We are the plant department of a building contractor, and want 20 mobile block-stacking robots a year for our own sites.
Today our masons lift every aerated concrete block by hand.

1. Rated payload 30 kg. The usual block is 600 x 240 x 300 mm, weighs 24 kg and lies with a 600 x 240 face up.
2. From one standing place, lay blocks from the first course on the floor up to a block top at 2.2 m, with the block's middle 1.6 m from the arm's turning axis.
3. Place within 5 mm, tight against neighbours of the same height on all four sides.
4. If the power supply fails, a carried block must stay held until it is set down.
5. Travel at 0.8 m/s, also sideways along a wall, and turn on the spot. Climb 8% ramps and cross 15 mm of unevenness under one wheel.
6. Fit an open hoist platform of 2.7 x 1.45 m, and weigh no more than 1,100 kg with a block.
7. Work four hours without a charge or a trailing cable.
8. Stand cement dust, splashes and 0 to 40 °C.
9. The work area is fenced, but people do walk in. The robot must stop before it touches a standing person, and have a stop control within reach at each end.
10. Other tools must bolt to an ISO 9409-1-100-6-M8 face.
11. Our fitters must reach battery and electronics with the arm in place.
12. Aim for 120,000 euros each in parts and labour, with no single piece of tooling above 5,000 euros.
13. The maker builds special machines. It has machining, sheet metal, welding, printing and wiring shops, and regular suppliers for castings of all kinds, forgings, mouldings, rubber, extrusions, gears, springs, circuit boards, heat treatment and coating.

# The design

**Design decisions**

1. **Loads that size everything.** The worst arm load is 30 kg with the arm level and straight, 2.17 m from the shoulder axis: 30 x 9.81 x 2.17 = 639 N m. Arm and tool add about 895 N m by estimate, so the shoulder must hold 1,534 N m. With the arm over one corner I allow 5 kN on a wheel.

2. **Reaching 2.2 m.** The wrist stands 340 mm above the block's top, so at 2,540 mm. The links are 1,100 and 900 mm, and the wrist adds 172 mm ahead and 175 mm aside. With the shoulder axis at 1,070 mm the block's middle reaches only 1.54 m from the turning axis. A 300 mm lift under the arm makes it 1.80 m.
   - Longer links with the same margin would total 2,190 mm and bring the shoulder to about 1,670 N m.
   - A fixed pedestal 300 mm taller also reaches, but carries the arm that much higher over every ramp and bump.

3. **Arm made, not bought.** Industrial arms of this reach usually weigh several hundred kilograms and want mains power, which hurts the mass limit. I build six 48 V joints on one pattern: hollow strain wave reducer, frameless motor, brake, and encoders on motor and output.

   | Joint | Asked, N m | Motor x ratio x 0.6 | Rated, N m |
   |---|---|---|---|
   | J1, turning | about 470, to reach 45°/s in 0.5 s | 17 x 160 x 0.6 = 1,632 | 1,570 |
   | J2, shoulder | 1,534 | 34 x 100 x 0.6 = 2,040 | 1,700 |
   | J3, elbow | about 600 | 8.2 x 160 x 0.6 = 787 | 780 |
   | J4, wrist | about 115, tool tilted 15° | 1.5 x 160 x 0.6 = 144 | 140 |

   J5 and J6 are asked less than J4 and share its size. J2 has a 100:1 ratio because its reducer then turns at only 750 rpm. For equal life that lifts its 1,236 N m at 2,000 rpm to 1,236 x (2,000/750)^(1/3) = 1,714 N m. J2's brake holds 24 x 100 = 2,400 N m.

4. **Links.** The upper arm is 180 x 5 mm tube in 6061-T6, bonded and pinned to turned ends, since welding would soften it. Where it is skimmed to 178 mm, 1,534 N m give 16 MPa before the pin holes are counted. At a hole's edge that triples to about 50 MPa, against a fatigue strength of about 97 MPa. The joint housings are A356 castings.

5. **A lift that doesn't lean.** Four hollow hardened rods, 50 mm outside and 35 inside, slide in two ball bushes each. With the shoulder's side offset they carry about 1,600 N m, and a quarter of that on a section modulus of 9,330 mm³ is 43 MPa. An M20 tie rod presses each into its socket with 110 kN, or 110 MPa, so bending doesn't open the joint. A screw cylinder rated at 5 kN lifts an estimated 2.4 kN. Bellows and closed tubes keep grit off the rods.

6. **Holding a block among neighbours.** Side clamps need gaps, so the tool sucks on the top face. The beam with its caps is 570 x 200 mm, inside the block's outline; the camera overhangs it above block level. Its 24 openings total 577 cm², which at 25 kPa hold 1.44 kN, 4.9 times the rated load. Each cell has a 3.5 mm throttle, so one leak doesn't empty the rest. A 20 l tank, a non-return valve and a standby pump on a buffered supply take over if the blower stops.

7. **Moving sideways over grit.** Mecanum rollers clog and dislike steps. Four driven wheels that steer ±95° do both moves.
   - Drive: 4 x 140 N m / 0.188 m = 2.98 kN. At 1,100 kg an 8% ramp and 5% rolling drag ask 1.40 kN.
   - Steering: the axis passes through the tyre's middle, so scrub is about 0.7 x 5,000 N x 0.114 m / 4 = 100 N m. Motor, gearbox and a 20:80 gear pair give 1.27 x 40 x 4 x 0.85 = 173 N m.

8. **Soft to drive, rigid to work.** Parallel wishbones 140 mm long swing 7° each way, 17 mm of wheel travel. An arm working on springs would wander, so each shock absorber locks when the wheels are braked. A 5 kN wheel puts 5 / 0.667 = 7.5 kN on a lock rated at 10.

9. **Standing without outriggers.** With the arm straight out sideways, 834 kg on a half track of 0.37 m resist 3,027 N m against 1,534. That ratio of 2.0 must also cover slope, braking and the shoulder's sideways offset. So the safety controller must bar travel unless the arm is drawn in, and needs a safe signal of the arm's pose for that. Which poses count as drawn in, and how the joints can give such a signal, has still to be worked out. Outriggers would add width and set-up time.

10. **Chassis and skin.** Welded S235 box, mostly 80 x 40 x 3 mm, carries the loads; seats that need alignment are machined after welding. Skins are laser-cut and bent sheet. The battery slides out through a side door, and the deck comes off sideways in two halves around the arm, the right one once the hose and its leads are drawn out of it.

11. **Power, cables and hose.** A 48 V, 200 Ah battery holds 9.6 kWh, which allows 2.4 kW on average for four hours. Five cores run through the hollow joints. The 32 mm vacuum hose won't fit there, so it runs outside through clips with a loose loop on the deck. It limits J1, J2 and J6, and the stacking software must respect that.

12. **People.** Two safety lidars in opposite corners each watch one end and one flank. Foam edges back them up at creeping speed, and a stop button sits on each end face and on one flank near each end. An emergency stop opens two contactors in series, while vacuum and computers stay powered.

**Making, at 20 a year**

- Joint housings: sand cast, 140 a year from four patterns, each with one core and three milled mouths. Die casting dies would break the tooling limit.
- Caps, hose saddles and gear guards: sintered PA12, no tooling.
- Frame: sawn box and laser-cut plate, welded. Threads in thin walls are rivet nuts.
- Panels: laser and brake, with radii that suit standard tools.
- Shafts, motor cases, flanges and rims: turned. Steering gears: hobbed from 42CrMo4.
- Bought: reducers, motors, brakes, encoders, wheel drives, slewing rings, lift cylinder, ball bushes, tyres, battery, sensors and vacuum units.

**Assembly**

1. Weld the frame, machine its seats, coat it.
2. Fit the lift, then raise the four wheel modules under their pads and add the steering motors.
3. Fit battery, doors, skirts and bumpers.
4. Fit the equipment floor with its units and harness, then cabinet, tower, lid and deck.
5. Build and test each joint cartridge, and screw it into its housing.
6. Couple the arm from the foot outward, plug the boards, close the caps.
7. Add tool and hose. Connect the battery last.

For service, a joint's board lies behind a cap with four screws.

**Check against the brief**

1. Payload: to be confirmed by weighing arm and tool; J2 is asked 1,534 of 1,700 N m on estimated weights. That 10% is the arm's thinnest reserve, and each kilogram of the catches of point 4 takes 21 N m out of its 166. Whether the blower keeps 25 kPa under porous, dusty blocks is to be tested.
2. Height and reach: met where a side is open, 1.80 m at a block top of 2.2 m. For the first course at 1.6 m the upper arm leans 70° forward, of the 92° that the hose leaves J2. Missed between neighbours on all four sides: there the block must come in from 300 mm higher, where it reaches only 1.54 m. The arm foot must get 120 mm taller, which makes it 1.62 m with 40 mm left under the block for the catches of point 4. At 1.6 m there are 60 mm at most, so the height that the catches need must be checked before the foot's is fixed. On a taller foot the block meets the bumper, and the elbow the cabinet, at other angles, so J2's free range must be worked out with it, and must still take in the first course.
3. Within 5 mm: to be tested. With the lift up, the rods alone let the tool sag at least 5 mm at full stretch, which camera and software must correct. Room for neighbours: met, as the beam stays 15 and 20 mm inside the block's edges, and camera and hood at least 57 mm above its top.
4. Held block: partly missed, the rest to be tested. If the battery itself fails, the arm can't set the block down, and the buffer's 120 Wh (24 V x 5 Ah) must last until someone takes it off. A torn hose would still drop it. Spring-closed catches on the tool must reach under the block while it is carried, and fold away only over its place; their weight comes off the reserves of J2 and J4. How they close, and how they fold within the 60 mm of point 2, has still to be worked out. While the block then sinks between its neighbours, the vacuum alone holds it.
5. Speed 1.0 m/s, of 0.8 asked, and turning on the spot, which takes 66° of the ±95° of steering: met. Sideways along a wall: the wheels allow it, but the lidar fields must be set to pass the wall; to be tested. Unevenness: met with the arm drawn in, by 17 mm of wheel travel; a stretched arm uses up part of that. Ramp: drive force met; the slewing rings' tilting capacity is to be confirmed.
6. Size: met by the chassis, 2,400 x 1,292 mm over bumpers and lidar brackets. The arm as drawn reaches past the front bumper, so a folded pose that keeps arm, tool and hose within the hoist platform has to be worked out before release. Mass: estimated at 834 kg with a block, perhaps 950 if the arm comes out heavy; to be weighed.
7. Four hours: to be tested.
8. Dust, splash and heat: to be tested.
9. Stop buttons: met. Each end has one on its face, in the deck wall and the tower's back. The one on the flank sits 510 mm behind the bumper, and alone would be within reach only from that corner. Stopping for a standing person: to be tested. The lidars scan at 565 mm, and the sonars below are not safety rated and leave gaps. Someone lying down may be missed, so the fence is essential. A second pair of safety lidars must scan low enough to find a person on the ground; their height and fields have to be tested, also on ramps and beside blocks on the floor, which the upper pair looks over.
10. Tool face: met, with the bolts, the 63 mm pilot, the dowel and the standard's 125 mm rim. A rim of 118 mm, slimmer than the wrist's neck, wouldn't fit a tool that centres on it.
11. Access: met. The battery and the inverter come out by a side door, and the chassis's other electronics lie under the cabinet's lid, which lifts off with the arm turned ahead.
12. Cost: not costed. Parts and labour must be added up, and the dearest tooling, the housings' patterns with their core boxes and the suction beam's extrusion die, priced against the 5,000 euros, before release. Sand castings, printed caps, bent panels and shared joint sizes serve it.

The model that follows doesn't have the taller arm foot, the catches, the low lidars and the bar on travel yet. All four hold up its release, as do the folded pose of point 6 and the costing of point 12.

design.py (build123d, millimetres) builds the pieces and their assembly, and ends with product, the parts list, where each made piece names the folder of its shop programs. Its other words: bodies: what moves as one, the first standing still; joins: how the copies of a body hold; joints: a tree, each at 0 in the pose drawn; stops: copies that meet at the end of a range; loops: pins that close a linkage; couples: gears, screws, belts and cables; rolls: how it runs on the floor; springs: their two ends; cables: drawn only; order: each copy with the way it comes from, and how far; show: about six seconds of the product at work; along: threaded on before the wire is fixed; slings: cloth or cord fast to two bodies; carries: the load of its use; yearly: how many are made in a year; spec: the ratings, loads, sizes and flows of such a product; drives: what moves each axis; tools: tool points with their payload. Part 1 of 6:

FILE: design.py
"""Mobile block-stacking robot: four driven, steered and sprung wheels, a lift, a six-axis arm and a suction beam."""

import functools
import math
from collections import defaultdict
from types import SimpleNamespace

from build123d import *


# ---- Axes and pose
AXLE_X, TRACK_Y = 840, 370
ARM_X, DECK_Z, SHOULDER_Z = 880, 845, 1070
UPPER_ARM, FOREARM = 1100, 900
SWING, LEAN, DIP = 39.5, 2.5, 29  # arm from the front, upper arm from upright, forearm below level
LIFT_STROKE = 300
STEER_RANGE, WISHBONE_SWING = 95, 7
PAYLOAD_KG = 30

# ---- Metric screws; all go in with medium threadlocker, the two pipe threads with sealant
PITCH = {3: 0.5, 4: 0.7, 5: 0.8, 6: 1.0, 8: 1.25, 10: 1.5, 12: 1.75, 16: 2.0, 20: 2.5}
CLEAR = {3: 3.4, 4: 4.5, 5: 5.5, 6: 6.6, 8: 9, 10: 11, 12: 13.5, 16: 17.5, 20: 22}
HEAD = {3: 5.5, 4: 7, 5: 8.5, 6: 10, 8: 13, 10: 16, 12: 18, 16: 24}
FLATS = {3: 5.5, 4: 7, 5: 8, 6: 10, 8: 13, 10: 16, 12: 18, 16: 24, 20: 30}
CLINCH, RIVET_NUT = 6.4, (9, 11, 14)  # hole for an M5 clinch nut; body, head and length of a countersunk M6 rivet nut
WASHER = (15, 5.3, 1)  # ISO 7093 M5
DOWEL_FIT = 0.02  # a dowel's hole is reamed so much under size where it holds, and over where it slides
DOWEL_FLOAT = 2  # a dowel that only sets the angle stands in a radial slot, so much longer than wide
SLIP, BOND, TIGHT, LEAD = 0.06, 0.1, 0.015, 0.5  # play of a pilot, of a bonded seat, interference, lead-in


# ---- Arm joints: z runs from the nose to the cap, the neck stands out along x. Diameters unless named otherwise
class Size(SimpleNamespace):
    """One size of joint; the stations of its cartridge follow from the lengths of the parts."""

    def __init__(self, **sizes):
        usual = dict(cartridge=sizes["name"], body=sizes["gear"], hub=sizes["stack"] + 1, drive_peak=sizes["peak"], core_room=28)
        super().__init__(**usual | sizes)
        self.from_cap = self.body > self.flange  # a reducer that doesn't pass the nose goes in through the lip
        self.back_seat = self.seat + self.nose_ring - BACK_FACED
        self.flange_thread = self.flange_screw - (self.back_seat - self.seat) + 3
        self.output_z = self.seat - self.output_rise
        self.gear_back = self.seat + self.gear_depth
        self.input_z = self.gear_back + INPUT_FLANGE
        self.stack_z = self.input_z + self.stack_gap
        self.hub_z = self.stack_z + self.hub
        self.shaft_grip = self.hub_z - self.input_z if self.rotor_bore > self.input_pcd else SHAFT_FLANGE
        self.wall_z = self.stack_z + self.stack + WINDING + self.lead_room
        self.brake_z = self.wall_z + BEARING_WIDTH + 2
        self.reader_z = self.brake_z + self.rear.brake_length
        self.board_z = self.reader_z + READER_EAR + self.rear.standoff + self.rear.under_board
        self.tube_z = self.output_z - self.web + TUBE_STOP
        self.radial_at = self.socket_depth / 2 + 1
        self.radial_thread = self.radial_length + BAND + 3 - (self.neck - self.socket) / 2
        self.cap_pcd = self.barrel - self.lip - 2

    def but(self, **sizes):
        return Size(**vars(self) | sizes)


SEAM, SLIDE_RING, BAND, SINK = 3, 2.5, 1.5, 0.6  # gap between links, ring in it, band over the screws, depth of their heads
X_RING = 3.53  # AS568 cord, stretched 1 to 3% onto the slide ring and squeezed 15% in the seam
CAP_SLANT, CAP_WALL, CAP_RIM, CAP_SCREWS = 10, 3, 4, (26, 122)  # the screws stand so many degrees to each side of the neck
CAP_PANEL, PANEL_DEPTH = (0.55, 0.66, 0.08), 0.8  # the sunk panel on a cap, in shares of the barrel
FLUTES, FLUTE_PITCH = 7, 7  # cooling grooves along the back of housing and cap, and degrees between them
GASKET, GASKET_FREE = 1, 1.5  # closed-cell foam, squeezed by a third
FLAT, PHASE_SPREAD, GROUND = 1, 8, 0.025  # depth of the flats that drive a brake, degrees between phase wires, play of the ground cable tube
SLOT_ANGLE, SLOT_CORNER, SLOT_DEPTH, BRAKE_TURN = 20, 4.5, 10, -25  # the slot that lets the phase wires out of a motor case, and the brake's first screw beside it
INPUT_FLANGE, SHAFT_FLANGE, CASE_FLANGE, CASE_PILOT, OUTPUT_PILOT = 8, 5, 6, 2, 3
BACK_FACED = 3  # milled off the back of the nose ring, where a reducer seats from inside
WINDING, BEARING_WIDTH, READER_EAR, READER_HEIGHT, RING_WIDTH, TUBE_STOP, BOARD = 6, 7, 2, 16, 6, 2, 1.6
HEAT_PLATE, HEAT_FOIL, HEAT_RING, HEAT_SECTOR, HEAT_WING = 10, 0.5, (84, 116), -75, (50, 95)  # under the arm's driver boards; angles from the neck
GAP_PAD, GAP_PAD_FREE = 2, 3  # between the heat plate's wing and the casting
PLUG_PEG = (3, 5)  # diameter, and distance from the middle of a Mini-Fit Sr header
# sockets: radius and angle on the driver board; poles: across a supply socket, for two 48 V cores, two returns and the bus pair; phases: the motor plug's six contacts
HEAVY = SimpleNamespace(name="Arm", journal=50, shaft_bore=41, bearing=65, tube=35, tube_bearing=(44, 5), brake=126, brake_length=28, pcd=100,
                        brake_m=5, standoff_m=4, standoff=20, under_board=HEAT_PLATE + HEAT_FOIL, board_screw=20, ring=64, board=180, board_hole=36,
                        sockets={"motor": (33, 0), "tube": (68, 130), "wrist": (66, 180), "neck": (68, 230), "brake": (30, 150), "encoder": (30, 210)},
                        core=4.5, phase=3.6, plug=38, poles=(-15, -5, 5, 15, 30), phases=[(u, v) for v in (-10, 0, 10) for u in (-6.2, 6.2)])
LIGHT = SimpleNamespace(name="Wrist", journal=30, shaft_bore=25, bearing=42, tube=20, tube_bearing=(27, 4), brake=76, brake_length=18, pcd=60,
                        brake_m=3, standoff_m=3, standoff=18, under_board=0, board_screw=8, ring=42, board=112, board_hole=24,
                        sockets={"motor": (19, 0), "tube": (28, 116), "neck": (28, 236), "brake": (45, 165), "encoder": (45, 195)},
                        core=2.6, phase=1.8, plug=14, poles=(-8.5, 3.5, -3.5, 8.5, 19.5), phases=[(0, 3.96 * (k - 2.5)) for k in range(6)])
# rated: the lesser of motor x ratio x 0.6 and the reducer's largest average torque; nominal: the reducer's torque at 2000 rpm; peak: at start and stop
# brake: its name and torque, which through the reducer holds 1.4 times the rated torque and stays under the peak
# cartridge: the name of reducer and motor; body: across the reducer's back; hub: the length of the rotor's seat; core_room: from the motor case to the cores' bend into the neck
# lead_room: over the end winding, for the wires to bend under the brake; slot: its width, and its distance from the axis; x_ring: AS568 number and seat
LARGE = Size(name="Shoulder", cartridge="Base", barrel=326, neck=254, taper=75, neck_z=150, neck_x=200, crown=18, blend=8, wall=5, lip=18, cap_m=5, flute=(12, 1.5),
             socket=220, socket_depth=32, radial_m=10, radial_n=10, radial_length=30, seat=30, nose_ring=20,
             frame=58, ratio=160, nominal=969, average=1570, rated=1570, peak=2392, speed=45, flange=240, flange_t=20, flange_pcd=222, flange_m=8, flange_n=12, flange_screw=35,
             gear=200, gear_depth=58, gear_bore=66, output=170, output_rise=42, output_pcd=132, output_m=12, output_n=8, output_screw=30, web=14, dowel=8,
             input=124, input_pcd=113, input_m=5, motor=150, stack=50, air_gap=115, rotor_bore=98, motor_nm=17, stack_gap=18,
             lead_pcd=136, lead_room=2, slot=(56, 59), x_ring=(272, 244),
             case=162, case_pcd=182, case_m=6, case_screw=16, rear=HEAVY, brake=("Arm", 14), grams=(13600, 4200, 1300, 2100, 800))
# J2 lifts the whole arm, and has a larger cartridge in the same barrel. It is rated at the reducer's own rated torque at 750 rpm; drive_peak is what the board's 68 A give
STRONG = LARGE.but(cartridge="Shoulder", frame=65, ratio=100, nominal=1236, average=1976, rated=1700, peak=2990, drive_peak=2490,
                   flange_t=0, flange_m=10, flange_n=16, flange_screw=30, body=276, gear_depth=78, gear_bore=80, input=136, input_pcd=124,
                   motor=220, stack=40, air_gap=185, rotor_bore=168, hub=20, motor_nm=34, stack_gap=8, lead_pcd=193, slot=(76, 86), core_room=44,
                   case=232, case_pcd=252, brake=("Shoulder", 24), grams=(22300, 4200, 2000, 2700, 1060))
MEDIUM = Size(name="Elbow", barrel=266, neck=216, taper=80, neck_z=160, neck_x=187, crown=18, blend=10, wall=5, lip=16, cap_m=4, flute=(10, 1.4),
              socket=186, socket_depth=28, radial_m=8, radial_n=10, radial_length=25, seat=24, nose_ring=16,
              frame=45, ratio=160, nominal=523, average=819, rated=780, peak=1147, speed=75, flange=195, flange_t=16, flange_pcd=180, flange_m=6, flange_n=12, flange_screw=30,
              gear=160, gear_depth=44, gear_bore=52, output=134, output_rise=32, output_pcd=100, output_m=10, output_n=8, output_screw=30, web=14, dowel=8,
              input=96, input_pcd=86, input_m=4, motor=115, stack=50, air_gap=87, rotor_bore=72, motor_nm=8.2, stack_gap=18,
              lead_pcd=100, lead_room=6, slot=(48, 42), x_ring=(266, 205),
              case=127, case_pcd=143, case_m=6, case_screw=16, rear=HEAVY, brake=("Elbow", 7), grams=(6800, 2000, 860, 1350, 560))
SMALL = Size(name="Wrist", barrel=156, neck=124, taper=35, neck_z=70, neck_x=99, crown=12, blend=4, wall=4.5, lip=11, cap_m=3, flute=(6, 1),
             socket=108, socket_depth=15, radial_m=5, radial_n=8, radial_length=16, seat=14, nose_ring=10,
             frame=25, ratio=160, nominal=87, average=140, rated=140, peak=229, speed=110, flange=115, flange_t=9, flange_pcd=102, flange_m=4, flange_n=12, flange_screw=16,
             gear=90, gear_depth=26, gear_bore=29, output=76, output_rise=21, output_pcd=56, output_m=6, output_n=6, output_screw=20, web=9, dowel=5,
             input=58, input_pcd=51, input_m=3, motor=70, stack=22, air_gap=50, rotor_bore=40, motor_nm=1.5, stack_gap=15,
             lead_pcd=58, lead_room=2, slot=(27, 24), x_ring=(246, 117),
             case=76, case_pcd=83, case_m=3, case_screw=12, rear=LIGHT, brake=("Wrist", 1.4), grams=(1000, 330, 150, 330, 110))
BASE_LENGTH, SHOULDER_LENGTH, ELBOW_LENGTH, WRIST_LENGTH = 342, 306, 300, 170  # nose to the top of the cap
FOOT_HEIGHT = SHOULDER_Z - LARGE.neck_z - SEAM - DECK_Z
FOOT_FLOOR, FOOT_PCD, FOOT_BORE = 16, 170, 124
UPPER_TUBE, UPPER_WALL, FORE_TUBE, FORE_WALL = 180, 5, 150, 5
END_COLLAR, END_SEAT, ROOT_SLEEVE, ROOT_COLLAR, TIP_CONE = 6, 32, 22, 30, 22
UPPER_START = LARGE.neck_x + END_COLLAR - END_SEAT
UPPER_LENGTH = UPPER_ARM - UPPER_START - MEDIUM.neck_x - END_COLLAR
FORE_START = MEDIUM.neck_z - MEDIUM.seat
FORE_LENGTH = FOREARM - FORE_START - SMALL.neck_x - TIP_CONE
LAP_PIN, LAP_HOLE, PIN_EDGE, ROOT_PIN_EDGE = 8, 8.5, 13, 36  # dowels pressed into the end pieces, their epoxy-filled holes in the tube, and their distance from its end
SKIM = 2  # turned off a tube's diameter, or out of its bore, where it is bonded
FORE_TWIST = 40  # of the forearm's clamp about its tube
HOSE, CLAMP_WIDTH, CLAMP_HEIGHT, CLAMP_DEPTH, CLAMP_SCREWS, CLIP_BAND = 32, 84, 40, 25, (-13, 13), (14, 2)
SLEEVE, SLEEVE_RISE = (44, 32), 56  # rubber sleeves on the hose, above the clamps
TIE, TIED_LEAD, LEAD_SPREAD = 3, 5, 80  # a cable tie's strap; the two leads that it holds to the hose, and degrees between them
HOSE_OFFSET = {UPPER_TUBE: 78, FORE_TUBE: 50}
UPPER_CLAMPS, FORE_CLAMP = (255, 856), 728  # from the shoulder axis, from the elbow axis

# ---- Tool: z = 0 on top of the beam
TOOL_FLANGE, TOOL_PCD, TOOL_PILOT, TOOL_RIM = 45, 100, 63, 125  # ISO 9409-1-100-6-M8
POST, POST_WALL, POST_LENGTH, POST_PLATE, POST_FOOT, EAR_X = 60, 3, 146, 8, (160, 110), 132
BEAM, BEAM_TOP, BEAM_WALL, BEAM_CORNER, END_CAP, FOAM = (540, 200, 50), 8, 3.5, 12, 14, 10
BEAM_RIB, BEAM_LAND, BEAM_SPINE = (12, 14), 69, 38  # under the roof: ribs for the post's screws, start of the side lands, width for the hose tail
CELL, CELL_PITCH, CELLS = (34, 78), (44, 90), (12, 2)  # 577 cm2 of openings
TAIL_AT, SWITCH_AT, G34, G18 = (220, 0), (250, -78), 26.44, 9.73  # G3/4 and G1/8 ports
HOOD, HOOD_Y, HOOD_SHEET, CAMERA_3D = (260, 95), 104, 3, (220, 62, 66)
BLOCK = (600, 240, 300)

# ---- Wheel module: the origin lies on the floor under the steering axis, y points inboard
TYRE, TYRE_WIDTH, RIM, RIM_BORE, LUGS = 376, 114, 203, 185, 18  # 15 x 4.5-8
RIM_WIDTH, RIM_FLANGE, RIM_LIP, RING_BORE, RING_PCD, TYRE_SQUEEZE = 76, 238, 8, 171, 187, 2.5  # a split rim 3.00D-8
AXLE_Z = TYRE / 2
WEB_Y, WEB, WHEEL_PCD, WHEEL_PILOT = 10, 14, 92, 40
HUB, HUB_STRAIGHT, HUB_TIP, HUB_LENGTH, HUB_CAP, HUB_GRIP = 124, 112, 76, 178, 54, 30
DRIVE_Y, DRIVE_PILOT, DRIVE_PCD, DRIVE_END, DRIVE_SOCKET = 75, 112, 146, 228, (210, 52)
UPRIGHT, UPRIGHT_WIDTH, PIVOT_RISE, WISHBONE, WISHBONE_T = 20, 140, 100, 140, 25
OUTER_Y = DRIVE_Y + UPRIGHT / 2
INNER_Y = OUTER_Y + WISHBONE
PIVOT, PIVOT_LENGTH, BUSH, BUSH_LENGTH, BUSH_FLANGE, END_PLAY = 12, 20, 18, 12, 3, 0.25
LEG = PIVOT_LENGTH - BUSH_FLANGE - 2 * END_PLAY
FORK, FORK_BAR, FORK_ROOT = UPRIGHT_WIDTH + 2 * (END_PLAY + BUSH_FLANGE), 30, 12
TOOLING = (-45, 45)  # two holes by which a cheek or a wishbone is held on the mill
PLATE, ARM_TOP_Z, ARM_TOP, ARM_BACK_Y, ARM_BACK, BACK_Z = 12, 449, 15, 248, 6, (72, 370)
FACED, PIVOT_SEAT, SEAT_CORNER = 1, 28, 10  # depth of the seats that are milled after welding; the seat of a pivot
SHOCK_LOW, SHOCK_TOP, EYE, EYE_WIDTH, SPRING_SEAT = (OUTER_Y, 322), (208, 432), 26, 24, 27
SHOCK = math.dist(SHOCK_LOW, SHOCK_TOP)
SPRING, PISTON, ROD_COLLAR, LOCK_VALVE = 60, (58, 70), 32, (14, 45, 15)
COILS = {"front": (11, 5, 127), "rear": (9, 5, 130)}  # wire, turns, free length: the robot stands level on 2.6 and 1.25 kN a wheel
MODULE, GEAR_TEETH, PINION_TEETH, GEAR_WIDTH, GEAR_BOSS, BACKLASH = 2.5, 80, 20, 20, 6, 0.12
GEAR_CENTRES = MODULE * (GEAR_TEETH + PINION_TEETH) / 2
SLEW, SLEW_RACE, SLEW_BORE, SLEW_WIDTH, SLEW_PILOT, SLEW_PCD, SLEW_INNER_PCD, CABLE_BORE = 160, 109, 60, 25, 120, 140, 84, 44
STEER_SHAFT, STEER_KEY, STEER_PILOT, STEER_HOLES, PINION_HUB, PINION_LENGTH = 19, 6, 60, 72, 38, 40
KEYWAY_TO, STEER_MOTOR, GUARD_WALL, GUARD_EARS, SLEW_SEAT, MOTOR_SEAT = 12.3, 215, 2, (-85, 79), 164, 124

# ---- Frame, all of it
RAIL_H, RAIL_W, RAIL_WALL, FRAME_Z, FRAME_LOW = 80, 40, 3, 610, 130
RAIL_Y, RAIL_X, POST_X, INNER_RAIL_Y, END_X, END_Y = 520, 905, 488, 240, 1098, 420
PAD_Z, TRAY_Z = FRAME_Z - RAIL_H, FRAME_LOW + RAIL_H
SLEW_Z, MOTOR_Z = PAD_Z - PLATE + FACED - SLEW_WIDTH, PAD_Z - FACED
GEAR_Z = ARM_TOP_Z + ARM_TOP
CROSS_HOLES, TRAY, FLOOR, FLOOR_Y, BEARER_X = (-440, -120, 120, 440), 5, 5, RAIL_Y - RAIL_W / 2 - 2, -50

# ---- Lift
PLATFORM, PLATFORM_T, GUIDE_PLATE = (440, 360), 20, 15
GUIDE_X, GUIDE_Z, GUIDE_WINDOW = 870, FRAME_Z + 4, (120, 270)  # the middle of rods and platform; the guide plate's top, which stands above its welds
ROD, ROD_BORE, ROD_SOCKET, ROD_PITCH, ROD_STOP, TIE_ROD = 50, 35, 3, (260, 170), (62, 16), 660  # hollow shafts; each is drawn into its socket with 110 kN by an M20 rod
GUIDE, GUIDE_LENGTHS, GUIDE_FLANGE, GUIDE_PCD, GUIDE_SEAT = 80, (192, 100), (116, 13), 98, 120  # an LMF50L stands flange to flange on an LMF50 that hangs through the guide plate
ROD_GUARD, GUARD_LENGTH, GUARD_SOCKET, WEEP = 70, 344, (3, 20), 3  # the tube round a rod; the start and depth of its socket in the collar
GUARD_COLLAR, COLLAR_EAR, COLLAR_SLIT = (86, 36), (18, 50), 2  # the width of its ears, and their screw's distance from the axis
LIFT_PINS, LIFT_EYE, LIFT_LUG, CYLINDER, LIFT_MOTOR, ARM_CABLE_X = (245, 790), 32, 35, 75, (-98, 250), -48
GLAND, LIFT_EDGE, EDGE_LEAD = 25, (22, 60), 10  # M25 x 1.5; the profile under the platform's rim, and its lead below the platform
BELLOWS, BELLOWS_CUFF, PLEAT, PLEATS = (392, 312), 35, 14, 22
BUSH_END_Z = GUIDE_Z - FACED + GUIDE_FLANGE[1] - GUIDE_LENGTHS[1]
ROD_Z = BUSH_END_Z - LIFT_STROKE
ROD_LENGTH = DECK_Z - PLATFORM_T + ROD_SOCKET - ROD_Z

# ---- Body
SHEET, SIDE_Y, TAPER_X, NOSE_X, NOSE_Y = 1.5, 600, 915, 1160, 550
FOLD = 2 * SHEET  # outer radius of a bend
JAMB_X = POST_X + RAIL_W / 2 + SHEET
SKIRT_X, ARCH_X, ARCH_Z, ARCH_TIP = 533, 582, 220, 962
TRIM_Z, PANEL_Z, CORNER_Z, CORNER_TOP, BAND_Z, SILL_Z = 277, 283, 181, 457, 470, 635
TRIM_TOP_X, TRIM_LOW_X = (895, 972), (1046, 1135)
RECESS_X, RECESS_Y = END_X + RAIL_W / 2 + SHEET, 460
BUMPER_X, BUMPER_CORNER, BARS_Z, EDGE_HEIGHT, EDGE_NOSE = 1200, 55, (484, 594), 28, 12
EDGE_DEPTH, EDGE_TRIP, EDGE_GIVE, BAR, CARRIER = 60, 5, 40, 3, 2  # the foam edge, the flat bar behind it and the plate over both
BAR_X, BAR_Y = BUMPER_X - EDGE_DEPTH, SIDE_Y - EDGE_DEPTH
CORNER_PLATE_X, CORNER_CREASE, CORNER_LEDGE_Z, PLINTH = (925, 1156), (1135, 575), 372, (236, 33)  # the raised plate on each lower corner; the black strip under the bumper
DOOR_X, DOOR_Z, DOOR_LIP, HINGE, HINGE_R, HINGES_Z, LUG_T, LATCH = 504, (157, 608), 18, (490, 591), 6.5, (185, 555), 6, (-478, 415)
LATCH_CUT, TONGUE_DEPTH, HINGE_PIN, HINGE_FOOT, DOOR_RIB = (22, 76), 28, 8, 55, 850
DOOR_SWING, CHECK_R, CHECK_ANGLE, CHECK_PLAY = 90, 36, 135, 0.3  # a pin in an arc slot stops the door
BUTTON, BEZEL, BEZEL_FLOOR, PANEL_HOLE = (690, 541), 104, 2.5, 22.3  # IEC 60947-5-1 panel hole
SONAR, SONAR_AT, END_SONARS = (64, 24), (652, 263), (260, 200)
SOUNDER_AT, SOUNDER_PITCH, SOUNDER_STUDS = (692, 390), 10.4, 128
SPACER_Y, RECESS_SCREW_Y, PANEL_SCREWS, BAND_SCREW, TRIM_LAP, FOOT_FLANGE, SILL, SILL_WALL = 100, 300, (310, 440), 494, 305, 94, 100, 2
CABINET_X, CABINET_Z, CABINET_RIM, LID = (-1044, 262), 1096, 32, 2
CABINET_MID, CABINET_LENGTH = sum(CABINET_X) / 2, CABINET_X[1] - CABINET_X[0]
SILL_HOLES, DECK_HOLES, BACK_OPENING = (-480, 0, 480), (330, 850), (480, 1036)
LID_PITCH, LID_INSET, LID_RIB, LID_RIB_X = 240, 20, (40, 20, 2), 220  # of the lid's screws, and their distance from the walls
TAPE, TAPE_FREE, LID_GAP = 20, {"lid": 3, "tower": 6}, 2  # foam seals: width, thickness before they are squeezed, and under the lid after
TOWER_GAP, TOWER_SPACER, TOWER_WINDOW = 4, 20, (380, 660)  # spacers hold the seal squeezed by a third; half the width and the sill of the opening into the cabinet
TOWER_SCREW_AT, TOWER_SCREW_PITCH = (560, 1055), 125  # the screws in the cabinet's upper corners, and the pitch of those below them
TOWER = ((CABINET_X[0] - TOWER_GAP - SHEET, 1245), (-1160, 1213), (-1160, 1066), (-1122, 1035), (-1122, FRAME_Z))
TOWER_SLOTS, TOWER_FOOT_X, ANTENNA_Y, SCREEN, SCREEN_Z = (405, 1180), -1020, -130, (190, 112), 1140
END_CAMERA_Z, ISOLATOR_AT, LIDAR_3D, LIDAR_3D_Y = 720, (330, 800), (100, 56), 260
LIDAR_AT, LIDAR, LIDAR_WINDOW, LIDAR_SCREWS = (1112, 608), (70, 78), (22, 70), 44  # the axis lies outboard of skin and bezels, and the beam, 65 up, passes over the stop button
LIDAR_PORT_Z, BAND_PORT, PANEL_UNIT_DEPTH = 515, 14, 40
PUSH_BUTTONS_Y, INLET_AT, INLET, INLET_SCREWS = (150, 200), (-330, 930), 50, 56  # reset and brake release; the charging inlet
END_STOPS_Y = (-400, -200)  # the stop buttons in the deck wall and the tower's back
BEVEL, BEVEL_Y, DECK_LIP, STAY, STAY_Y = 35, (551, 514), 22, 3, 465
HATCH, HATCH_AT, HATCH_LAP, PULL, PULL_Y = (140, 480), (570, 260), 20, (48, 28), -180
SERVICE_X, SERVICE_Y, SERVICE_LAP = (290, 530, 885), (-510, -405, -240), 35  # the stepped cover on the right deck half, over a steering motor
LEDGE, LEDGE_STEM, BUTYL = (28, 1090), 48, 1  # the T under the deck's rear edge and middle seam, and the sealing tape on it
LEDGE_Z = DECK_Z - SHEET - BUTYL - STAY
DECK_POST, POSTS_AT, LONG_POST_AT = 16, (340, 400), (400, 14)  # under the deck: about the lift, and behind it
FANS_AT, FAN_CUT, FAN_FRAME, FAN, LOUVRES = (135, 880), 224, (255, 25), (200, 100), (9, 24, 40)  # in the tower's back; the louvres' number, pitch and slope
EXHAUST, EXHAUST_THREAD, SILENCER = 32, 10, (150, 10)  # M32 x 1.5; the silencer's length and fall
EARTH_AT, LID_EARTH, DOOR_EARTH, FRAME_EARTH_Y, TERMINAL = (440, 820), (-300, 455), (450, -589), 250, (18, 5.5, 1.7)  # earth studs; a ring terminal's reach, tube and palm

# ---- Equipment: size, place on its floor and number of sockets
UNITS = {
    "Battery": ((560, 760, 260), [(-150, 0)], 5),
    "Inverter": ((200, 380, 110), [(310, 120)], 5),
    "Arm controller": ((420, 260, 105), [(20, 345)], 12),
    "Chassis computer": ((360, 170, 70), [(50, 10)], 19),
    "Servo drive": ((48, 130, 100), [(-330 + 62 * k, -400) for k in range(9)], 6),
    "Contactor": ((64, 80, 75), [(-440, -30), (-350, -30)], 4),
    "Fuse holder": ((44, 110, 40), [(-610, -30)], 2),
    "Busbar block": ((300, 44, 45), [(-800, -110)], 15),
    "Fuse block": ((200, 30, 45), [(-780, -30)], 5),
    "Earth bar": ((120, 24, 30), [(-935, 455)], 4),
    "Converter": ((110, 190, 50), [(-590, -380)], 2),
    "Router": ((110, 90, 35), [(-220, -30)], 2),
    "Inertial unit": ((50, 50, 25), [(-310, 85)], 1),
    "Safety controller": ((220, 70, 100), [(60, -152)], 29),
    "Precharge unit": ((60, 60, 40), [(-535, -30)], 3),
    "Buffer battery": ((110, 110, 100), [(-420, -405)], 2),
    "Control fuses": ((120, 30, 45), [(-935, -455)], 8),
}
UNIT_FOOT, SOCKET, SECOND_ROW = 3, (10, 10), 24
WIDE_HOLE = 6.5  # for M5 in the large units, whose four feet lie far apart
AIR_AT = {"Blower": (-860, 155), "Non-return valve": (-600, 155), "Air filter": (-414, 155), "Vacuum valve": (-223, 155)}
AIR_FEET, AIR_TOP = dict(zip(AIR_AT, (135, 45, 61, 50))), dict(zip(AIR_AT, (270, 112, 160, 112)))
AIR_Z, SPIGOT = 70, 20
TANK, TANK_AT, TANK_FEET, TANK_PUMP, TANK_TUBE, TANK_PORT_Z = (260, 390), (-355, 362), 200, (150, 90, 60), 12, 270
BRIDGES_X, BRIDGE_Y, BRIDGE = (-800, -450, -100, 215), -264, (104, 140)
FLOOR_PORTS = {"rear": (-590, -160), "battery": (-240, -145)}
PORT, AXIS_PORT, DECK_PORT, WALL_PORT, HOSE_PORT, CLIP_AT, CLIP_SCREW = 70, 24, 60, (-265, 800), (375, -360), (-170, 905), 28
WALL_WINDOW, HOSE_GROMMET, HOSE_SLANT = (160, 60), 36, (-0.55, 0.4, 0.73)

X, Y, Z = Vector(1, 0, 0), Vector(0, 1, 0), Vector(0, 0, 1)
RISING, HANGING = (Align.CENTER, Align.CENTER, Align.MIN), (Align.CENTER, Align.CENTER, Align.MAX)
HERE, FLIP, HALF_TURN = Location(), Rot(180, 0, 0), Rot(0, 0, 180)


# ---------------------------------------------------------------- Patterns and features


def sin(degrees):
    return math.sin(math.radians(degrees))


def cos(degrees):
    return math.cos(math.radians(degrees))


def facing(point, way, x=None):
    """A place whose z points the given way."""
    return Plane(origin=point, z_dir=way, x_dir=x).location


def circle_of(count, pcd, z=0, start=0, turn=HERE):
    return [Rot(0, 0, start + 360 * k / count) * Pos(pcd / 2, 0, z) * turn for k in range(count)]


def corners_of(length, width, z=0, turn=HERE):
    return [Pos(i * length / 2, j * width / 2, z) * turn for i in (-1, 1) for j in (-1, 1)]


def within(frame, places):
    return [frame * place for place in places]


def drill(d, depth, places):
    with Locations(*places):
        Cylinder(d / 2, depth, align=HANGING, mode=Mode.SUBTRACT)


def tap(m, depth, places):
    """Blind threads, with the tap drill running on below them."""
    drill(m, depth, places)
    drill(m - PITCH[m], depth + 2.5 * PITCH[m], places)


def boss(d, height, places):
    with Locations(*places):
        Cylinder(d / 2, height, align=RISING)


def outline(corners, plane=Plane.XY):
    """A polygon; a third number rounds that corner."""
    with BuildSketch(plane) as sketch:
        with BuildLine():
            Polyline(*[c[:2] for c in corners], close=True)
        make_face()
        for u, v, *radius in corners:
            if radius:
                fillet(sketch.vertices().sort_by_distance((u, v, 0))[0], radius[0])
    return sketch.sketch


def half_section(*corners):
    """The section of a round piece from (diameter, z) corners; a third number chamfers that corner."""
    with BuildSketch(Plane.XZ) as sketch:
        with BuildLine():
            Polyline(*[(c[0] / 2, c[1]) for c in corners], close=True)
        make_face()
        for d, z, *edge in corners:
            if edge:
                chamfer(sketch.vertices().sort_by_distance((d / 2, z, 0))[0], edge[0])
    return sketch.sketch


def ring_section(outer, inner, z0, z1):
    return half_section((inner, z0), (outer, z0), (outer, z1), (inner, z1))


def rounded_rectangle(length, width, radius, plane=Plane.XY):
    with BuildSketch(plane) as sketch:
        RectangleRounded(length, width, radius)
    return sketch.sketch


def box_section(width, height, wall, plane):
    with BuildSketch(plane) as sketch:
        RectangleRounded(width, height, 1.5 * wall)
        RectangleRounded(width - 2 * wall, height - 2 * wall, 0.5 * wall, mode=Mode.SUBTRACT)
    return sketch.sketch


def folded_section(corners, t, plane):
    """A sheet bent at the corners of a line, with the metal on its left and an inner radius of one thickness."""
    points = [Vector(*c) for c in corners]
    lefts = [Z.cross((b - a).normalized()) for a, b in zip(points, points[1:])]
    near, far = [], []
    for point, before, after in zip(points, lefts[:1] + lefts, lefts + lefts[-1:]):
        across = point + (before + after) * (t / (1 + before.dot(after)))
        turn = before.cross(after).Z
        radii = ((), ()) if abs(turn) < 1e-9 else ((2 * t,), (t,)) if turn > 0 else ((t,), (2 * t,))
        near.append((point.X, point.Y, *radii[0]))
        far.append((across.X, across.Y, *radii[1]))
    return outline(near + far[::-1], plane)


def flange(a, b, out, toward, leg, t=SHEET, angle=90):
    """Bends a flange on the edge from a to b of a sheet's outer face; leg is measured from that face."""
    a, b = Vector(a), Vector(b)
    straight = Vector(cos(angle), sin(angle)) * (leg - 2 * t)
    outer, inner = ([Vector(r * sin(f * angle), 2 * t - r * cos(f * angle)) for f in (0, 0.5, 1)] for r in (2 * t, t))
    with BuildSketch(Plane(a, x_dir=out, z_dir=out.cross(toward))) as section:
        with BuildLine():
            ThreePointArc(*outer)
            ThreePointArc(*inner)
            Line(outer[0], inner[0])
            Polyline(outer[2], *([outer[2] + straight, inner[2] + straight] if straight.length else []), inner[2])
        make_face()
    extrude(section.sketch, (b - a).length, dir=(b - a).normalized())


def window(length, width, radius, place, depth=2 * SHEET):
    extrude(rounded_rectangle(length, width, radius, Plane(place)), -depth, mode=Mode.SUBTRACT)


def dowel_slot(d, depth, place):
    """Holds a dowel across x, and lets it float along x."""
    with BuildSketch(Plane(place), mode=Mode.PRIVATE) as slot:
        SlotCenterToCenter(DOWEL_FLOAT, d + DOWEL_FIT)
    extrude(slot.sketch, -depth, mode=Mode.SUBTRACT)


def gear_section(teeth, z):
    """Involute teeth of 20 degrees, with a tooth on the x axis."""
    pitch = MODULE * teeth / 2
    base, root, tip = pitch * cos(20), pitch - 1.25 * MODULE, pitch + MODULE

    def involute(r):
        angle = math.acos(min(base / r, 1))
        return math.tan(angle) - angle

    def flank(r, side, k):
        angle = 2 * math.pi * k / teeth + side * ((math.pi * MODULE / 2 - BACKLASH) / (2 * pitch) + involute(pitch) - involute(r))
        return r * math.cos(angle), r * math.sin(angle)

    start = max(base, root)
    radii = [start + (tip - start) * f for f in (0, 0.45, 1)]
    with BuildSketch(Plane.XY.offset(z)) as sketch:
        with BuildLine():
            for k in range(teeth):
                for side in (-1, 1):
                    ThreePointArc(*[flank(r, side, k) for r in radii])
                    if root < base:
                        Line(flank(root, side, k), flank(base, side, k))
                Line(flank(tip, -1, k), flank(tip, 1, k))
                Line(flank(root, 1, k), flank(root, -1, k + 1))
        make_face()
    return sketch.sketch


# ---------------------------------------------------------------- Arm: housings and caps


def neck_end(s):
    """The mouth of a housing's neck; z points out of it."""
    return facing((s.neck_x, 0, s.neck_z), X, Z)


def parting(s, length):
    """The slanted face between housing and cap, at its middle."""
    z = length - s.crown - 2 * GASKET - s.barrel / 2 * sin(CAP_SLANT) / cos(CAP_SLANT)
    return Pos(0, 0, z) * Rot(0, -CAP_SLANT, 0)


def radial_places(s, d):
    """The screws round a socket whose mouth lies at z = 0."""
    return circle_of(s.radial_n, d, -s.radial_at, 180 / s.radial_n, Rot(0, 90, 0))


def flange_places(s, z):
    return circle_of(s.flange_n, s.flange_pcd, z, 180 / s.flange_n, FLIP)


def cap_screws(s, z=0):
    return [Rot(0, 0, side * angle) * Pos(s.cap_pcd / 2, 0, z) for angle in CAP_SCREWS for side in (-1, 1)]


def flute_places(s, z):
    """The axes of the round grooves, opposite the neck."""
    d, depth = s.flute
    return [Rot(0, 0, 180 + FLUTE_PITCH * (k - FLUTES // 2)) * Pos((s.barrel + d) / 2 - depth, 0, z) for k in range(FLUTES)]


def skin_section(s, length):
    return outline([(0, 0), (s.neck / 2, 0), (s.barrel / 2, s.taper, 0.3 * s.barrel), (s.barrel / 2, length, s.crown), (0, length)], Plane.XZ)


def socket(s, mouth):
    """The bore for a spigot, the seat of the band, and the countersunk holes under it."""
    depth, band_seat = s.socket_depth, s.neck - 2 * BAND
    axis = Axis(mouth.position, Plane(mouth).z_dir)
    revolve(mouth * half_section((0, 0), (s.socket + 2, 0), (s.socket, -1), (s.socket, -depth), (0, -depth)), axis, mode=Mode.SUBTRACT)
    revolve(mouth * ring_section(s.neck + 3 * s.blend, band_seat, -depth - 1, 0), axis, mode=Mode.SUBTRACT)
    with Locations(*within(mouth, radial_places(s, band_seat))):
        CounterSinkHole(CLEAR[s.radial_m] / 2, 1.12 * s.radial_m + SINK, (s.neck - s.socket) / 2, 90)


@functools.cache
def housing_skin(s_name, length):
    s = SIZES[s_name]
    with BuildPart() as skin:
        revolve(skin_section(s, length), Axis.Z)
        boss(s.neck, s.neck_x, [facing((0, 0, s.neck_z), X, Z)])
        fillet(skin.edges().filter_by(GeomType.BSPLINE), s.blend)
    return skin.part


def housing_room(s, length):
    """What the core leaves hollow between the nose ring, the socket ring and the lip."""
    floor, inner = s.seat + s.nose_ring, s.barrel / 2 - s.wall
    at_floor = s.neck / 2 + (s.barrel - s.neck) / 2 * floor / s.taper - 1.2 * s.wall
    with BuildPart() as room:
        revolve(outline([(0, floor), (at_floor, floor, 3), (inner, s.taper + 1, 0.2 * s.barrel), (inner, length), (0, length)], Plane.XZ), Axis.Z)
        ring_x = s.neck_x - s.socket_depth - s.wall
        bore, step = s.neck - 2 * s.wall, (s.neck - 2 * s.wall - s.socket) / 2 + 4
        neck = facing((0, 0, s.neck_z), X, Z)
        revolve(neck * half_section((0, 0), (bore, 0), (bore, ring_x - step), (s.socket - 8, ring_x), (s.socket - 8, s.neck_x), (0, s.neck_x)), Axis(neck.position, X))
        split(bisect_by=Plane.XY.offset(floor), keep=Keep.TOP)
        split(bisect_by=Plane(parting(s, length)).offset(-2 * s.cap_m), keep=Keep.BOTTOM)
        fillet(room.faces().filter_by(GeomType.PLANE).sort_by(Axis.Z)[-1].edges(), 2)
    return room.part


def housing(s, length):
    skin, room, top = housing_skin(s.name, length), housing_room(s, length), parting(s, length)
    with BuildPart() as part:
        add(skin)
        split(bisect_by=Plane(top), keep=Keep.BOTTOM)
        add(room, mode=Mode.SUBTRACT)
        bore = s.gear + SLIP
        revolve(half_section((0, 0), (s.flange + 1, 0), (s.flange + 1, s.seat), (bore + 2 * LEAD, s.seat), (bore, s.seat + LEAD),
                             (bore, s.seat + s.nose_ring + 1), (0, s.seat + s.nose_ring + 1)), Axis.Z, mode=Mode.SUBTRACT)  # reducer seat
        drill(CLEAR[s.flange_m] if s.from_cap else s.flange_m, s.nose_ring + 1, flange_places(s, s.seat))
        if s.from_cap:  # the seat behind the nose ring
            revolve(half_section((0, s.back_seat - LEAD), (bore, s.back_seat - LEAD), (bore + 2 * LEAD, s.back_seat), (s.body + 2, s.back_seat),
                                 (s.body + 2, s.back_seat + BACK_FACED + 1), (0, s.back_seat + BACK_FACED + 1)), Axis.Z, mode=Mode.SUBTRACT)
        socket(s, neck_end(s))
        drill(s.barrel - 2 * s.lip, 2 * s.cap_m + 1, [top])
        drill(s.cap_m, 2 * s.cap_m + 1, within(top, cap_screws(s)))
        drill(s.flute[0], length, flute_places(s, length))
    return part.part


def cap(s):
    """z = 0 is the top of the cap."""
    rim = parting(s, 0) * Pos(0, 0, GASKET)
    low, r = 2 * rim.position.Z, s.barrel / 2
    skin = outline([(0, low), (r, low), (r, 0, s.crown), (0, 0)], Plane.XZ)
    screws, notch = within(rim, cap_screws(s)), HEAD[s.cap_m] + 2
    with BuildPart() as part:
        Cylinder(r + 1, -low, align=HANGING)
        revolve(half_section((0, low), (s.barrel - 2 * CAP_WALL, low), (s.barrel - 2 * CAP_WALL, -CAP_WALL, 0.6 * s.crown + 3), (0, -CAP_WALL)), Axis.Z, mode=Mode.SUBTRACT)
        revolve(rim * ring_section(s.barrel + 4, s.barrel - 2 * s.lip, -1, CAP_RIM), Axis(rim.position, Plane(rim).z_dir))
        for place in screws:  # a walled notch for each screw
            for width, z, mode in ((notch + 2 * CAP_WALL, 0, Mode.ADD), (notch, CAP_RIM, Mode.SUBTRACT)):
                with BuildSketch(Plane(place * Pos(15, 0, z))):
                    SlotCenterToCenter(30, width)
                extrude(amount=-low, mode=mode)
        revolve(skin, Axis.Z, mode=Mode.INTERSECT)
        split(bisect_by=Plane(rim), keep=Keep.TOP)
        drill(CLEAR[s.cap_m], CAP_RIM, [place * Pos(0, 0, CAP_RIM) for place in screws])
        crest = s.crown * (1 - sin(45))
        with Locations(*[Rot(0, 0, 180 + FLUTE_PITCH * (k - FLUTES // 2)) * Pos(r - crest, 0, -crest) * Rot(0, 45, 0) for k in range(FLUTES)]):
            Box(2 * s.crown, s.barrel / 36, 0.45 * s.crown, mode=Mode.SUBTRACT)  # cooling grooves
        drill(s.flute[0], -low, flute_places(s, 0))
        window(*[round(share * s.barrel) for share in CAP_PANEL], HERE, PANEL_DEPTH)
    return part.part


def cap_gasket(s):
    with BuildPart() as part:
        revolve(ring_section(s.barrel - 1, s.barrel - 2 * s.lip, 0, GASKET_FREE), Axis.Z)
        drill(CLEAR[s.cap_m], GASKET_FREE, cap_screws(s, GASKET_FREE))
    return part.part


def band(s):
    with BuildPart() as part:
        revolve(ring_section(s.neck, s.neck - 2 * BAND, -s.socket_depth - 0.7, -0.3), Axis.Z, 359.5)
    return part.part


def plain_ring(outer, inner, z0, z1):
    with BuildPart() as part:
        revolve(ring_section(outer, inner, z0, z1), Axis.Z)
    return part.part


def slide_ring(s):
    return plain_ring(s.x_ring[1], s.socket + 0.6, 0, SLIDE_RING)


def seam_seal(s):
    """A greased X-ring, whose two lips run on the housing's faced nose; z = 0 is the middle of the seam."""
    with BuildPart() as part:
        with BuildSketch(Plane.XZ) as section:
            with Locations(((s.x_ring[1] + X_RING) / 2, 0)):
                Rectangle(X_RING, X_RING)
                chamfer(section.vertices(), 0.4)
                with PolarLocations(X_RING / 2, 4):
                    RegularPolygon(0.6, 4, mode=Mode.SUBTRACT)
        revolve(axis=Axis.Z)
    return part.part


# ---------------------------------------------------------------- Arm: the cartridge


def output_places(s, z):
    return circle_of(s.output_n, s.output_pcd, z, 0, FLIP)


def dowel_place(s, z):
    return circle_of(1, s.output_pcd, z, 180 / s.output_n, FLIP)


def reducer_case(s):
    front, flange_z = s.output_z + OUTPUT_PILOT + 1, s.seat - s.flange_t
    if s.from_cap:
        mount = (s.gear, front, 1), (s.gear, s.back_seat), (s.body, s.back_seat, LEAD)
    else:
        mount = (s.gear, front), (s.gear, flange_z), (s.flange, flange_z), (s.flange, s.seat), (s.gear, s.seat)
    with BuildPart() as part:
        revolve(half_section((s.output + 0.2, front), *mount, (s.body, s.gear_back, LEAD), (s.case + SLIP, s.gear_back), (s.case + SLIP, s.gear_back - CASE_PILOT - 0.5),
                             (s.input + 6, s.gear_back - CASE_PILOT - 0.5), (s.input + 6, s.gear_back), (s.gear_bore + 8.2, s.gear_back),
                             (s.gear_bore + 8.2, s.seat), (s.output + 0.2, s.seat)), Axis.Z)
        if s.from_cap:
            drill(s.flange_m, s.flange_thread, flange_places(s, s.back_seat))
        else:
            drill(CLEAR[s.flange_m], s.flange_t, flange_places(s, flange_z))
        drill(s.case_m, s.case_screw - 3, circle_of(4, s.case_pcd, s.gear_back, 45))
    return part.part


def reducer_output(s):
    with BuildPart() as part:
        revolve(half_section((s.gear_bore + 8.2, s.output_z), (s.output, s.output_z, LEAD), (s.output, s.seat - 0.1), (s.gear_bore + 8.2, s.seat - 0.1)), Axis.Z)
        drill(s.output_m, s.output_screw - s.web + 3, output_places(s, s.output_z))
        drill(s.dowel, s.dowel + 2, dowel_place(s, s.output_z))
    return part.part


def reducer_input(s):
    with BuildPart() as part:
        revolve(half_section((s.gear_bore, s.output_z + 1), (s.gear_bore + 8, s.output_z + 1), (s.gear_bore + 8, s.gear_back + 0.3),
                             (s.input, s.gear_back + 0.3), (s.input, s.input_z, LEAD), (s.gear_bore, s.input_z)), Axis.Z)
        drill(s.input_m, INPUT_FLANGE, circle_of(4, s.input_pcd, s.input_z))
    return part.part


def stator(s):
    top = s.stack_z + s.stack
    with BuildPart() as part:
        revolve(ring_section(s.motor, s.air_gap, s.stack_z, top), Axis.Z)
        revolve(half_section((s.air_gap + 2, s.stack_z - WINDING, 2), (s.motor - 6, s.stack_z - WINDING, 2), (s.motor - 6, top + WINDING, 2), (s.air_gap + 2, top + WINDING, 2)), Axis.Z)
    return part.part


def rotor(s):
    return plain_ring(s.air_gap - 1.2, s.rotor_bore, s.stack_z, s.stack_z + s.stack)


def rotor_shaft(s):
    rear, face, end = s.rear, s.input_z + SHAFT_FLANGE, s.reader_z + RING_WIDTH + 2
    seat, journal, stub, step = s.rotor_bore - SLIP, rear.journal + TIGHT, rear.journal - SLIP, s.wall_z + BEARING_WIDTH
    bore, collar = rear.tube_bearing[0] + SLIP / 2, s.rotor_bore + 4
    rim = [(collar, s.input_z - 3)] if collar > s.input else [(s.input + 6, s.input_z - 3), (s.input + 6, face), (collar, face)]
    with BuildPart() as part:
        revolve(half_section((bore, s.input_z, LEAD), (s.input + SLIP, s.input_z), (s.input + SLIP, s.input_z - 3, LEAD), *rim,
                             (collar, s.stack_z), (seat, s.stack_z), (seat, s.hub_z, LEAD),
                             (rear.journal + 4, s.hub_z), (rear.journal + 4, s.wall_z), (journal, s.wall_z), (journal, step), (stub, step), (stub, end, LEAD),
                             (rear.shaft_bore, end), (rear.shaft_bore, s.wall_z), (bore, s.wall_z)), Axis.Z)
        with Locations(*circle_of(2, rear.journal, s.brake_z)):
            Box(2 * FLAT, rear.journal, end - s.brake_z, align=RISING, mode=Mode.SUBTRACT)
        drill(CLEAR[s.input_m], s.shaft_grip, circle_of(4, s.input_pcd, s.input_z + s.shaft_grip))
    return part.part

def phase_places(s):
    """Where the motor's wires stand up from its end winding, two to a phase."""
    count = len(s.rear.phases)
    return [Rot(0, 0, SLOT_ANGLE + PHASE_SPREAD * (k - (count - 1) / 2)) * Pos(s.lead_pcd / 2, 0, s.wall_z - s.lead_room) for k in range(count)]


def brake_screws(rear, z):
    return circle_of(3, rear.pcd, z, BRAKE_TURN)


def motor_case(s):
    bore, seat, stack_end, face = s.motor + BOND, s.rear.bearing + SLIP / 2, s.stack_z + s.stack, s.gear_back + CASE_FLANGE
    with BuildPart() as part:
        revolve(half_section((bore, s.gear_back - CASE_PILOT, LEAD), (s.case, s.gear_back - CASE_PILOT, LEAD), (s.case, s.gear_back), (s.body - 0.5, s.gear_back),
                             (s.body - 0.5, face), (s.case, face), (s.case, s.brake_z, LEAD), (s.rear.bearing - 4, s.brake_z),
                             (s.rear.bearing - 4, s.wall_z + BEARING_WIDTH), (seat, s.wall_z + BEARING_WIDTH), (seat, s.wall_z, LEAD),
                             (s.motor - 4, s.wall_z), (s.motor - 4, stack_end), (bore, stack_end)), Axis.Z)
        drill(CLEAR[s.case_m], CASE_FLANGE, circle_of(4, s.case_pcd, face, 45))
        drill(s.rear.brake_m, s.brake_z - s.wall_z, brake_screws(s.rear, s.brake_z))
        width, root = s.slot  # the wires pass straight through it as the stator goes in, and are then bent outward
        window(2 * width, width, SLOT_CORNER, Rot(0, 0, SLOT_ANGLE) * Pos(root + width, 0, s.brake_z), SLOT_DEPTH)
    return part.part


def output_flange(s):
    spigot, end, web_z = s.socket - SLIP, -SEAM - s.socket_depth, s.output_z - s.web
    pocket = s.output_pcd + HEAD[s.output_m] + 8
    with BuildPart() as part:
        revolve(half_section((s.rear.tube - 4, web_z, 1), (pocket, web_z), (pocket, end), (spigot, end, 1), (spigot, -0.5), (s.gear + 2, -0.5),
                             (s.gear + 2, s.output_z + OUTPUT_PILOT), (s.output + SLIP, s.output_z + OUTPUT_PILOT, LEAD), (s.output + SLIP, s.output_z),
                             (s.rear.tube + SLIP / 2, s.output_z, LEAD), (s.rear.tube + SLIP / 2, s.tube_z), (s.rear.tube - 4, s.tube_z)), Axis.Z)
        drill(CLEAR[s.output_m], s.web, output_places(s, web_z))
        dowel_slot(s.dowel, s.web, dowel_place(s, web_z)[0])
        tap(s.radial_m, s.radial_thread, within(Pos(0, 0, -SEAM), radial_places(s, s.socket)))
    return part.part


def cable_tube(s):
    d, bore, end = s.rear.tube - GROUND, s.rear.tube - 4, s.reader_z + READER_HEIGHT
    with BuildPart() as part:
        revolve(half_section((bore, s.tube_z), (d, s.tube_z, LEAD), (d, end, LEAD), (bore, end)), Axis.Z)
    return part.part


def bearing_outer(rear):
    return plain_ring(rear.bearing, (rear.bearing + rear.journal) / 2 + 0.1, 0, BEARING_WIDTH)


def bearing_inner(rear):
    return plain_ring((rear.bearing + rear.journal) / 2, rear.journal, 0, BEARING_WIDTH)


def brake_body(rear):
    bore, disc = rear.journal + 9, rear.pcd - 8
    with BuildPart() as part:
        revolve(half_section((bore, 0), (rear.brake, 0), (rear.brake, rear.brake_length, 1), (bore, rear.brake_length), (bore, 6.2), (disc, 6.2), (disc, 2.8), (bore, 2.8)), Axis.Z)
        drill(CLEAR[rear.brake_m], rear.brake_length, brake_screws(rear, rear.brake_length))
        drill(rear.standoff_m, 8, circle_of(3, rear.pcd, rear.brake_length, 60))
    return part.part


def brake_disc(rear):
    with BuildPart() as part:
        revolve(ring_section(rear.journal + 8, rear.journal, 0, rear.brake_length + 1), Axis.Z)
        with Locations(*circle_of(2, rear.journal)):
            Box(2 * FLAT - SLIP, 0.4 * rear.journal, rear.brake_length + 1, align=RISING)
        revolve(ring_section(rear.pcd - 10, rear.journal + 4, 3, 6), Axis.Z)
    return part.part


def encoder_reader(rear):
    with BuildPart() as part:
        Cylinder(rear.ring / 2 + 4, READER_HEIGHT, align=RISING)
        with Locations(*circle_of(3, rear.pcd / 2 + 6, 0, 60)):
            Box(rear.pcd / 2 + 6, 10, READER_EAR, align=RISING)
        drill(rear.ring + 1.5, READER_HEIGHT, [Pos(0, 0, READER_HEIGHT)])
        drill(CLEAR[rear.standoff_m], READER_EAR, circle_of(3, rear.pcd, READER_EAR, 60))
    return part.part


def ring_screw(d):
    return circle_of(1, d, RING_WIDTH / 2, 0, Rot(0, 90, 0))


def encoder_ring(rear, bore):
    with BuildPart() as part:
        revolve(ring_section(rear.ring, bore, 0, RING_WIDTH), Axis.Z)
        drill(3, rear.ring / 2, ring_screw(rear.ring))
    return part.part


def motor_ring(rear):
    return encoder_ring(rear, rear.journal)


def output_ring(rear):
    return encoder_ring(rear, rear.tube)


def tube_bearing_outer(rear):
    d, width = rear.tube_bearing
    return plain_ring(d, (d + rear.tube) / 2 + 0.1, -width, 0)


def tube_bearing_inner(rear):
    d, width = rear.tube_bearing
    return plain_ring((d + rear.tube) / 2, rear.tube, -width, 0)


def sector(r, start, end):
    rim = [(r * cos(angle), r * sin(angle)) for angle in (start, (start + end) / 2, end)]
    with BuildSketch() as sketch:
        with BuildLine():
            ThreePointArc(*rim)
            Polyline(rim[2], (0, 0), rim[0])
        make_face()
    return sketch.sketch


def heat_spreader(thickness, wing=None):
    """A ring on the standoffs, with a sector under the transistors and a wing of that radius."""
    with BuildPart() as part:
        boss(HEAT_RING[1], thickness, [HERE])
        extrude(sector(HEAVY.board / 2, HEAT_SECTOR, HEAT_WING[1]), thickness, dir=Z)
        if wing:
            extrude(sector(wing, *HEAT_WING), thickness, dir=Z)
        Hole(HEAT_RING[0] / 2)
        window(28, 44, 6, Pos(HEAVY.sockets["motor"][0], 0, thickness), thickness)  # clears the tails of the motor's plug
        drill(CLEAR[HEAVY.standoff_m], thickness, circle_of(3, HEAVY.pcd, thickness, 60))
    return part.part


def wing_tip(s):
    return s.barrel / 2 - s.wall - GAP_PAD


def gap_pad(s):
    with BuildPart() as part:
        extrude(sector(wing_tip(s) + GAP_PAD_FREE, *HEAT_WING), HEAT_PLATE, dir=Z)
        drill(2 * wing_tip(s), HEAT_PLATE, [FLIP])
    return part.part


def driver_board(rear):
    with BuildPart() as part:
        revolve(ring_section(rear.board, rear.board_hole, 0, BOARD), Axis.Z)
        drill({3: 3.2, 4: 4.3}[rear.standoff_m], BOARD, circle_of(3, rear.pcd, BOARD, 60))
        if rear is HEAVY:  # for the peg that keys the motor plug
            drill(PLUG_PEG[0], BOARD, [Pos(rear.sockets["motor"][0], PLUG_PEG[1], BOARD)])
    return part.part


SIZES = {s.name: s for s in (LARGE, MEDIUM, SMALL)}


def make_base_housing():
    return housing(LARGE, BASE_LENGTH)


def make_shoulder_housing():
    return housing(STRONG, SHOULDER_LENGTH)


def make_elbow_housing():
    return housing(MEDIUM, ELBOW_LENGTH)


def make_wrist_housing():
    return housing(SMALL, WRIST_LENGTH)


def make_base_rotor_shaft():
    return rotor_shaft(LARGE)


def make_base_motor_case():
    return motor_case(LARGE)


def make_base_reducer_case():
    return reducer_case(LARGE)


def make_base_reducer_output():
    return reducer_output(LARGE)


def make_base_reducer_input():
    return reducer_input(LARGE)


def make_base_stator():
    return stator(LARGE)


def make_base_rotor():
    return rotor(LARGE)


def make_shoulder_cap():
    return cap(LARGE)


def make_shoulder_gasket():
    return cap_gasket(LARGE)


def make_shoulder_band():
    return band(LARGE)


def make_shoulder_slide_ring():
    return slide_ring(LARGE)


def make_shoulder_seal():
    return seam_seal(LARGE)


def make_shoulder_output_flange():
    return output_flange(LARGE)


def make_shoulder_rotor_shaft():
    return rotor_shaft(STRONG)


def make_shoulder_motor_case():
    return motor_case(STRONG)


def make_shoulder_cable_tube():
    return cable_tube(LARGE)


def make_shoulder_reducer_case():
    return reducer_case(STRONG)


def make_shoulder_reducer_output():
    return reducer_output(STRONG)


def make_shoulder_reducer_input():
    return reducer_input(STRONG)


def make_shoulder_stator():
    return stator(STRONG)


def make_shoulder_rotor():
    return rotor(STRONG)


def make_elbow_cap():
    return cap(MEDIUM)


def make_elbow_gasket():
    return cap_gasket(MEDIUM)


def make_elbow_band():
    return band(MEDIUM)


def make_elbow_slide_ring():
    return slide_ring(MEDIUM)


def make_elbow_seal():
    return seam_seal(MEDIUM)


def make_elbow_output_flange():
    return output_flange(MEDIUM)


def make_elbow_rotor_shaft():
    return rotor_shaft(MEDIUM)


def make_elbow_motor_case():
    return motor_case(MEDIUM)


def make_elbow_cable_tube():
    return cable_tube(MEDIUM)


def make_elbow_reducer_case():
    return reducer_case(MEDIUM)


def make_elbow_reducer_output():
    return reducer_output(MEDIUM)


def make_elbow_reducer_input():
    return reducer_input(MEDIUM)


def make_elbow_stator():
    return stator(MEDIUM)


def make_elbow_rotor():
    return rotor(MEDIUM)


def make_wrist_cap():
    return cap(SMALL)


def make_wrist_gasket():
    return cap_gasket(SMALL)


def make_wrist_band():
    return band(SMALL)
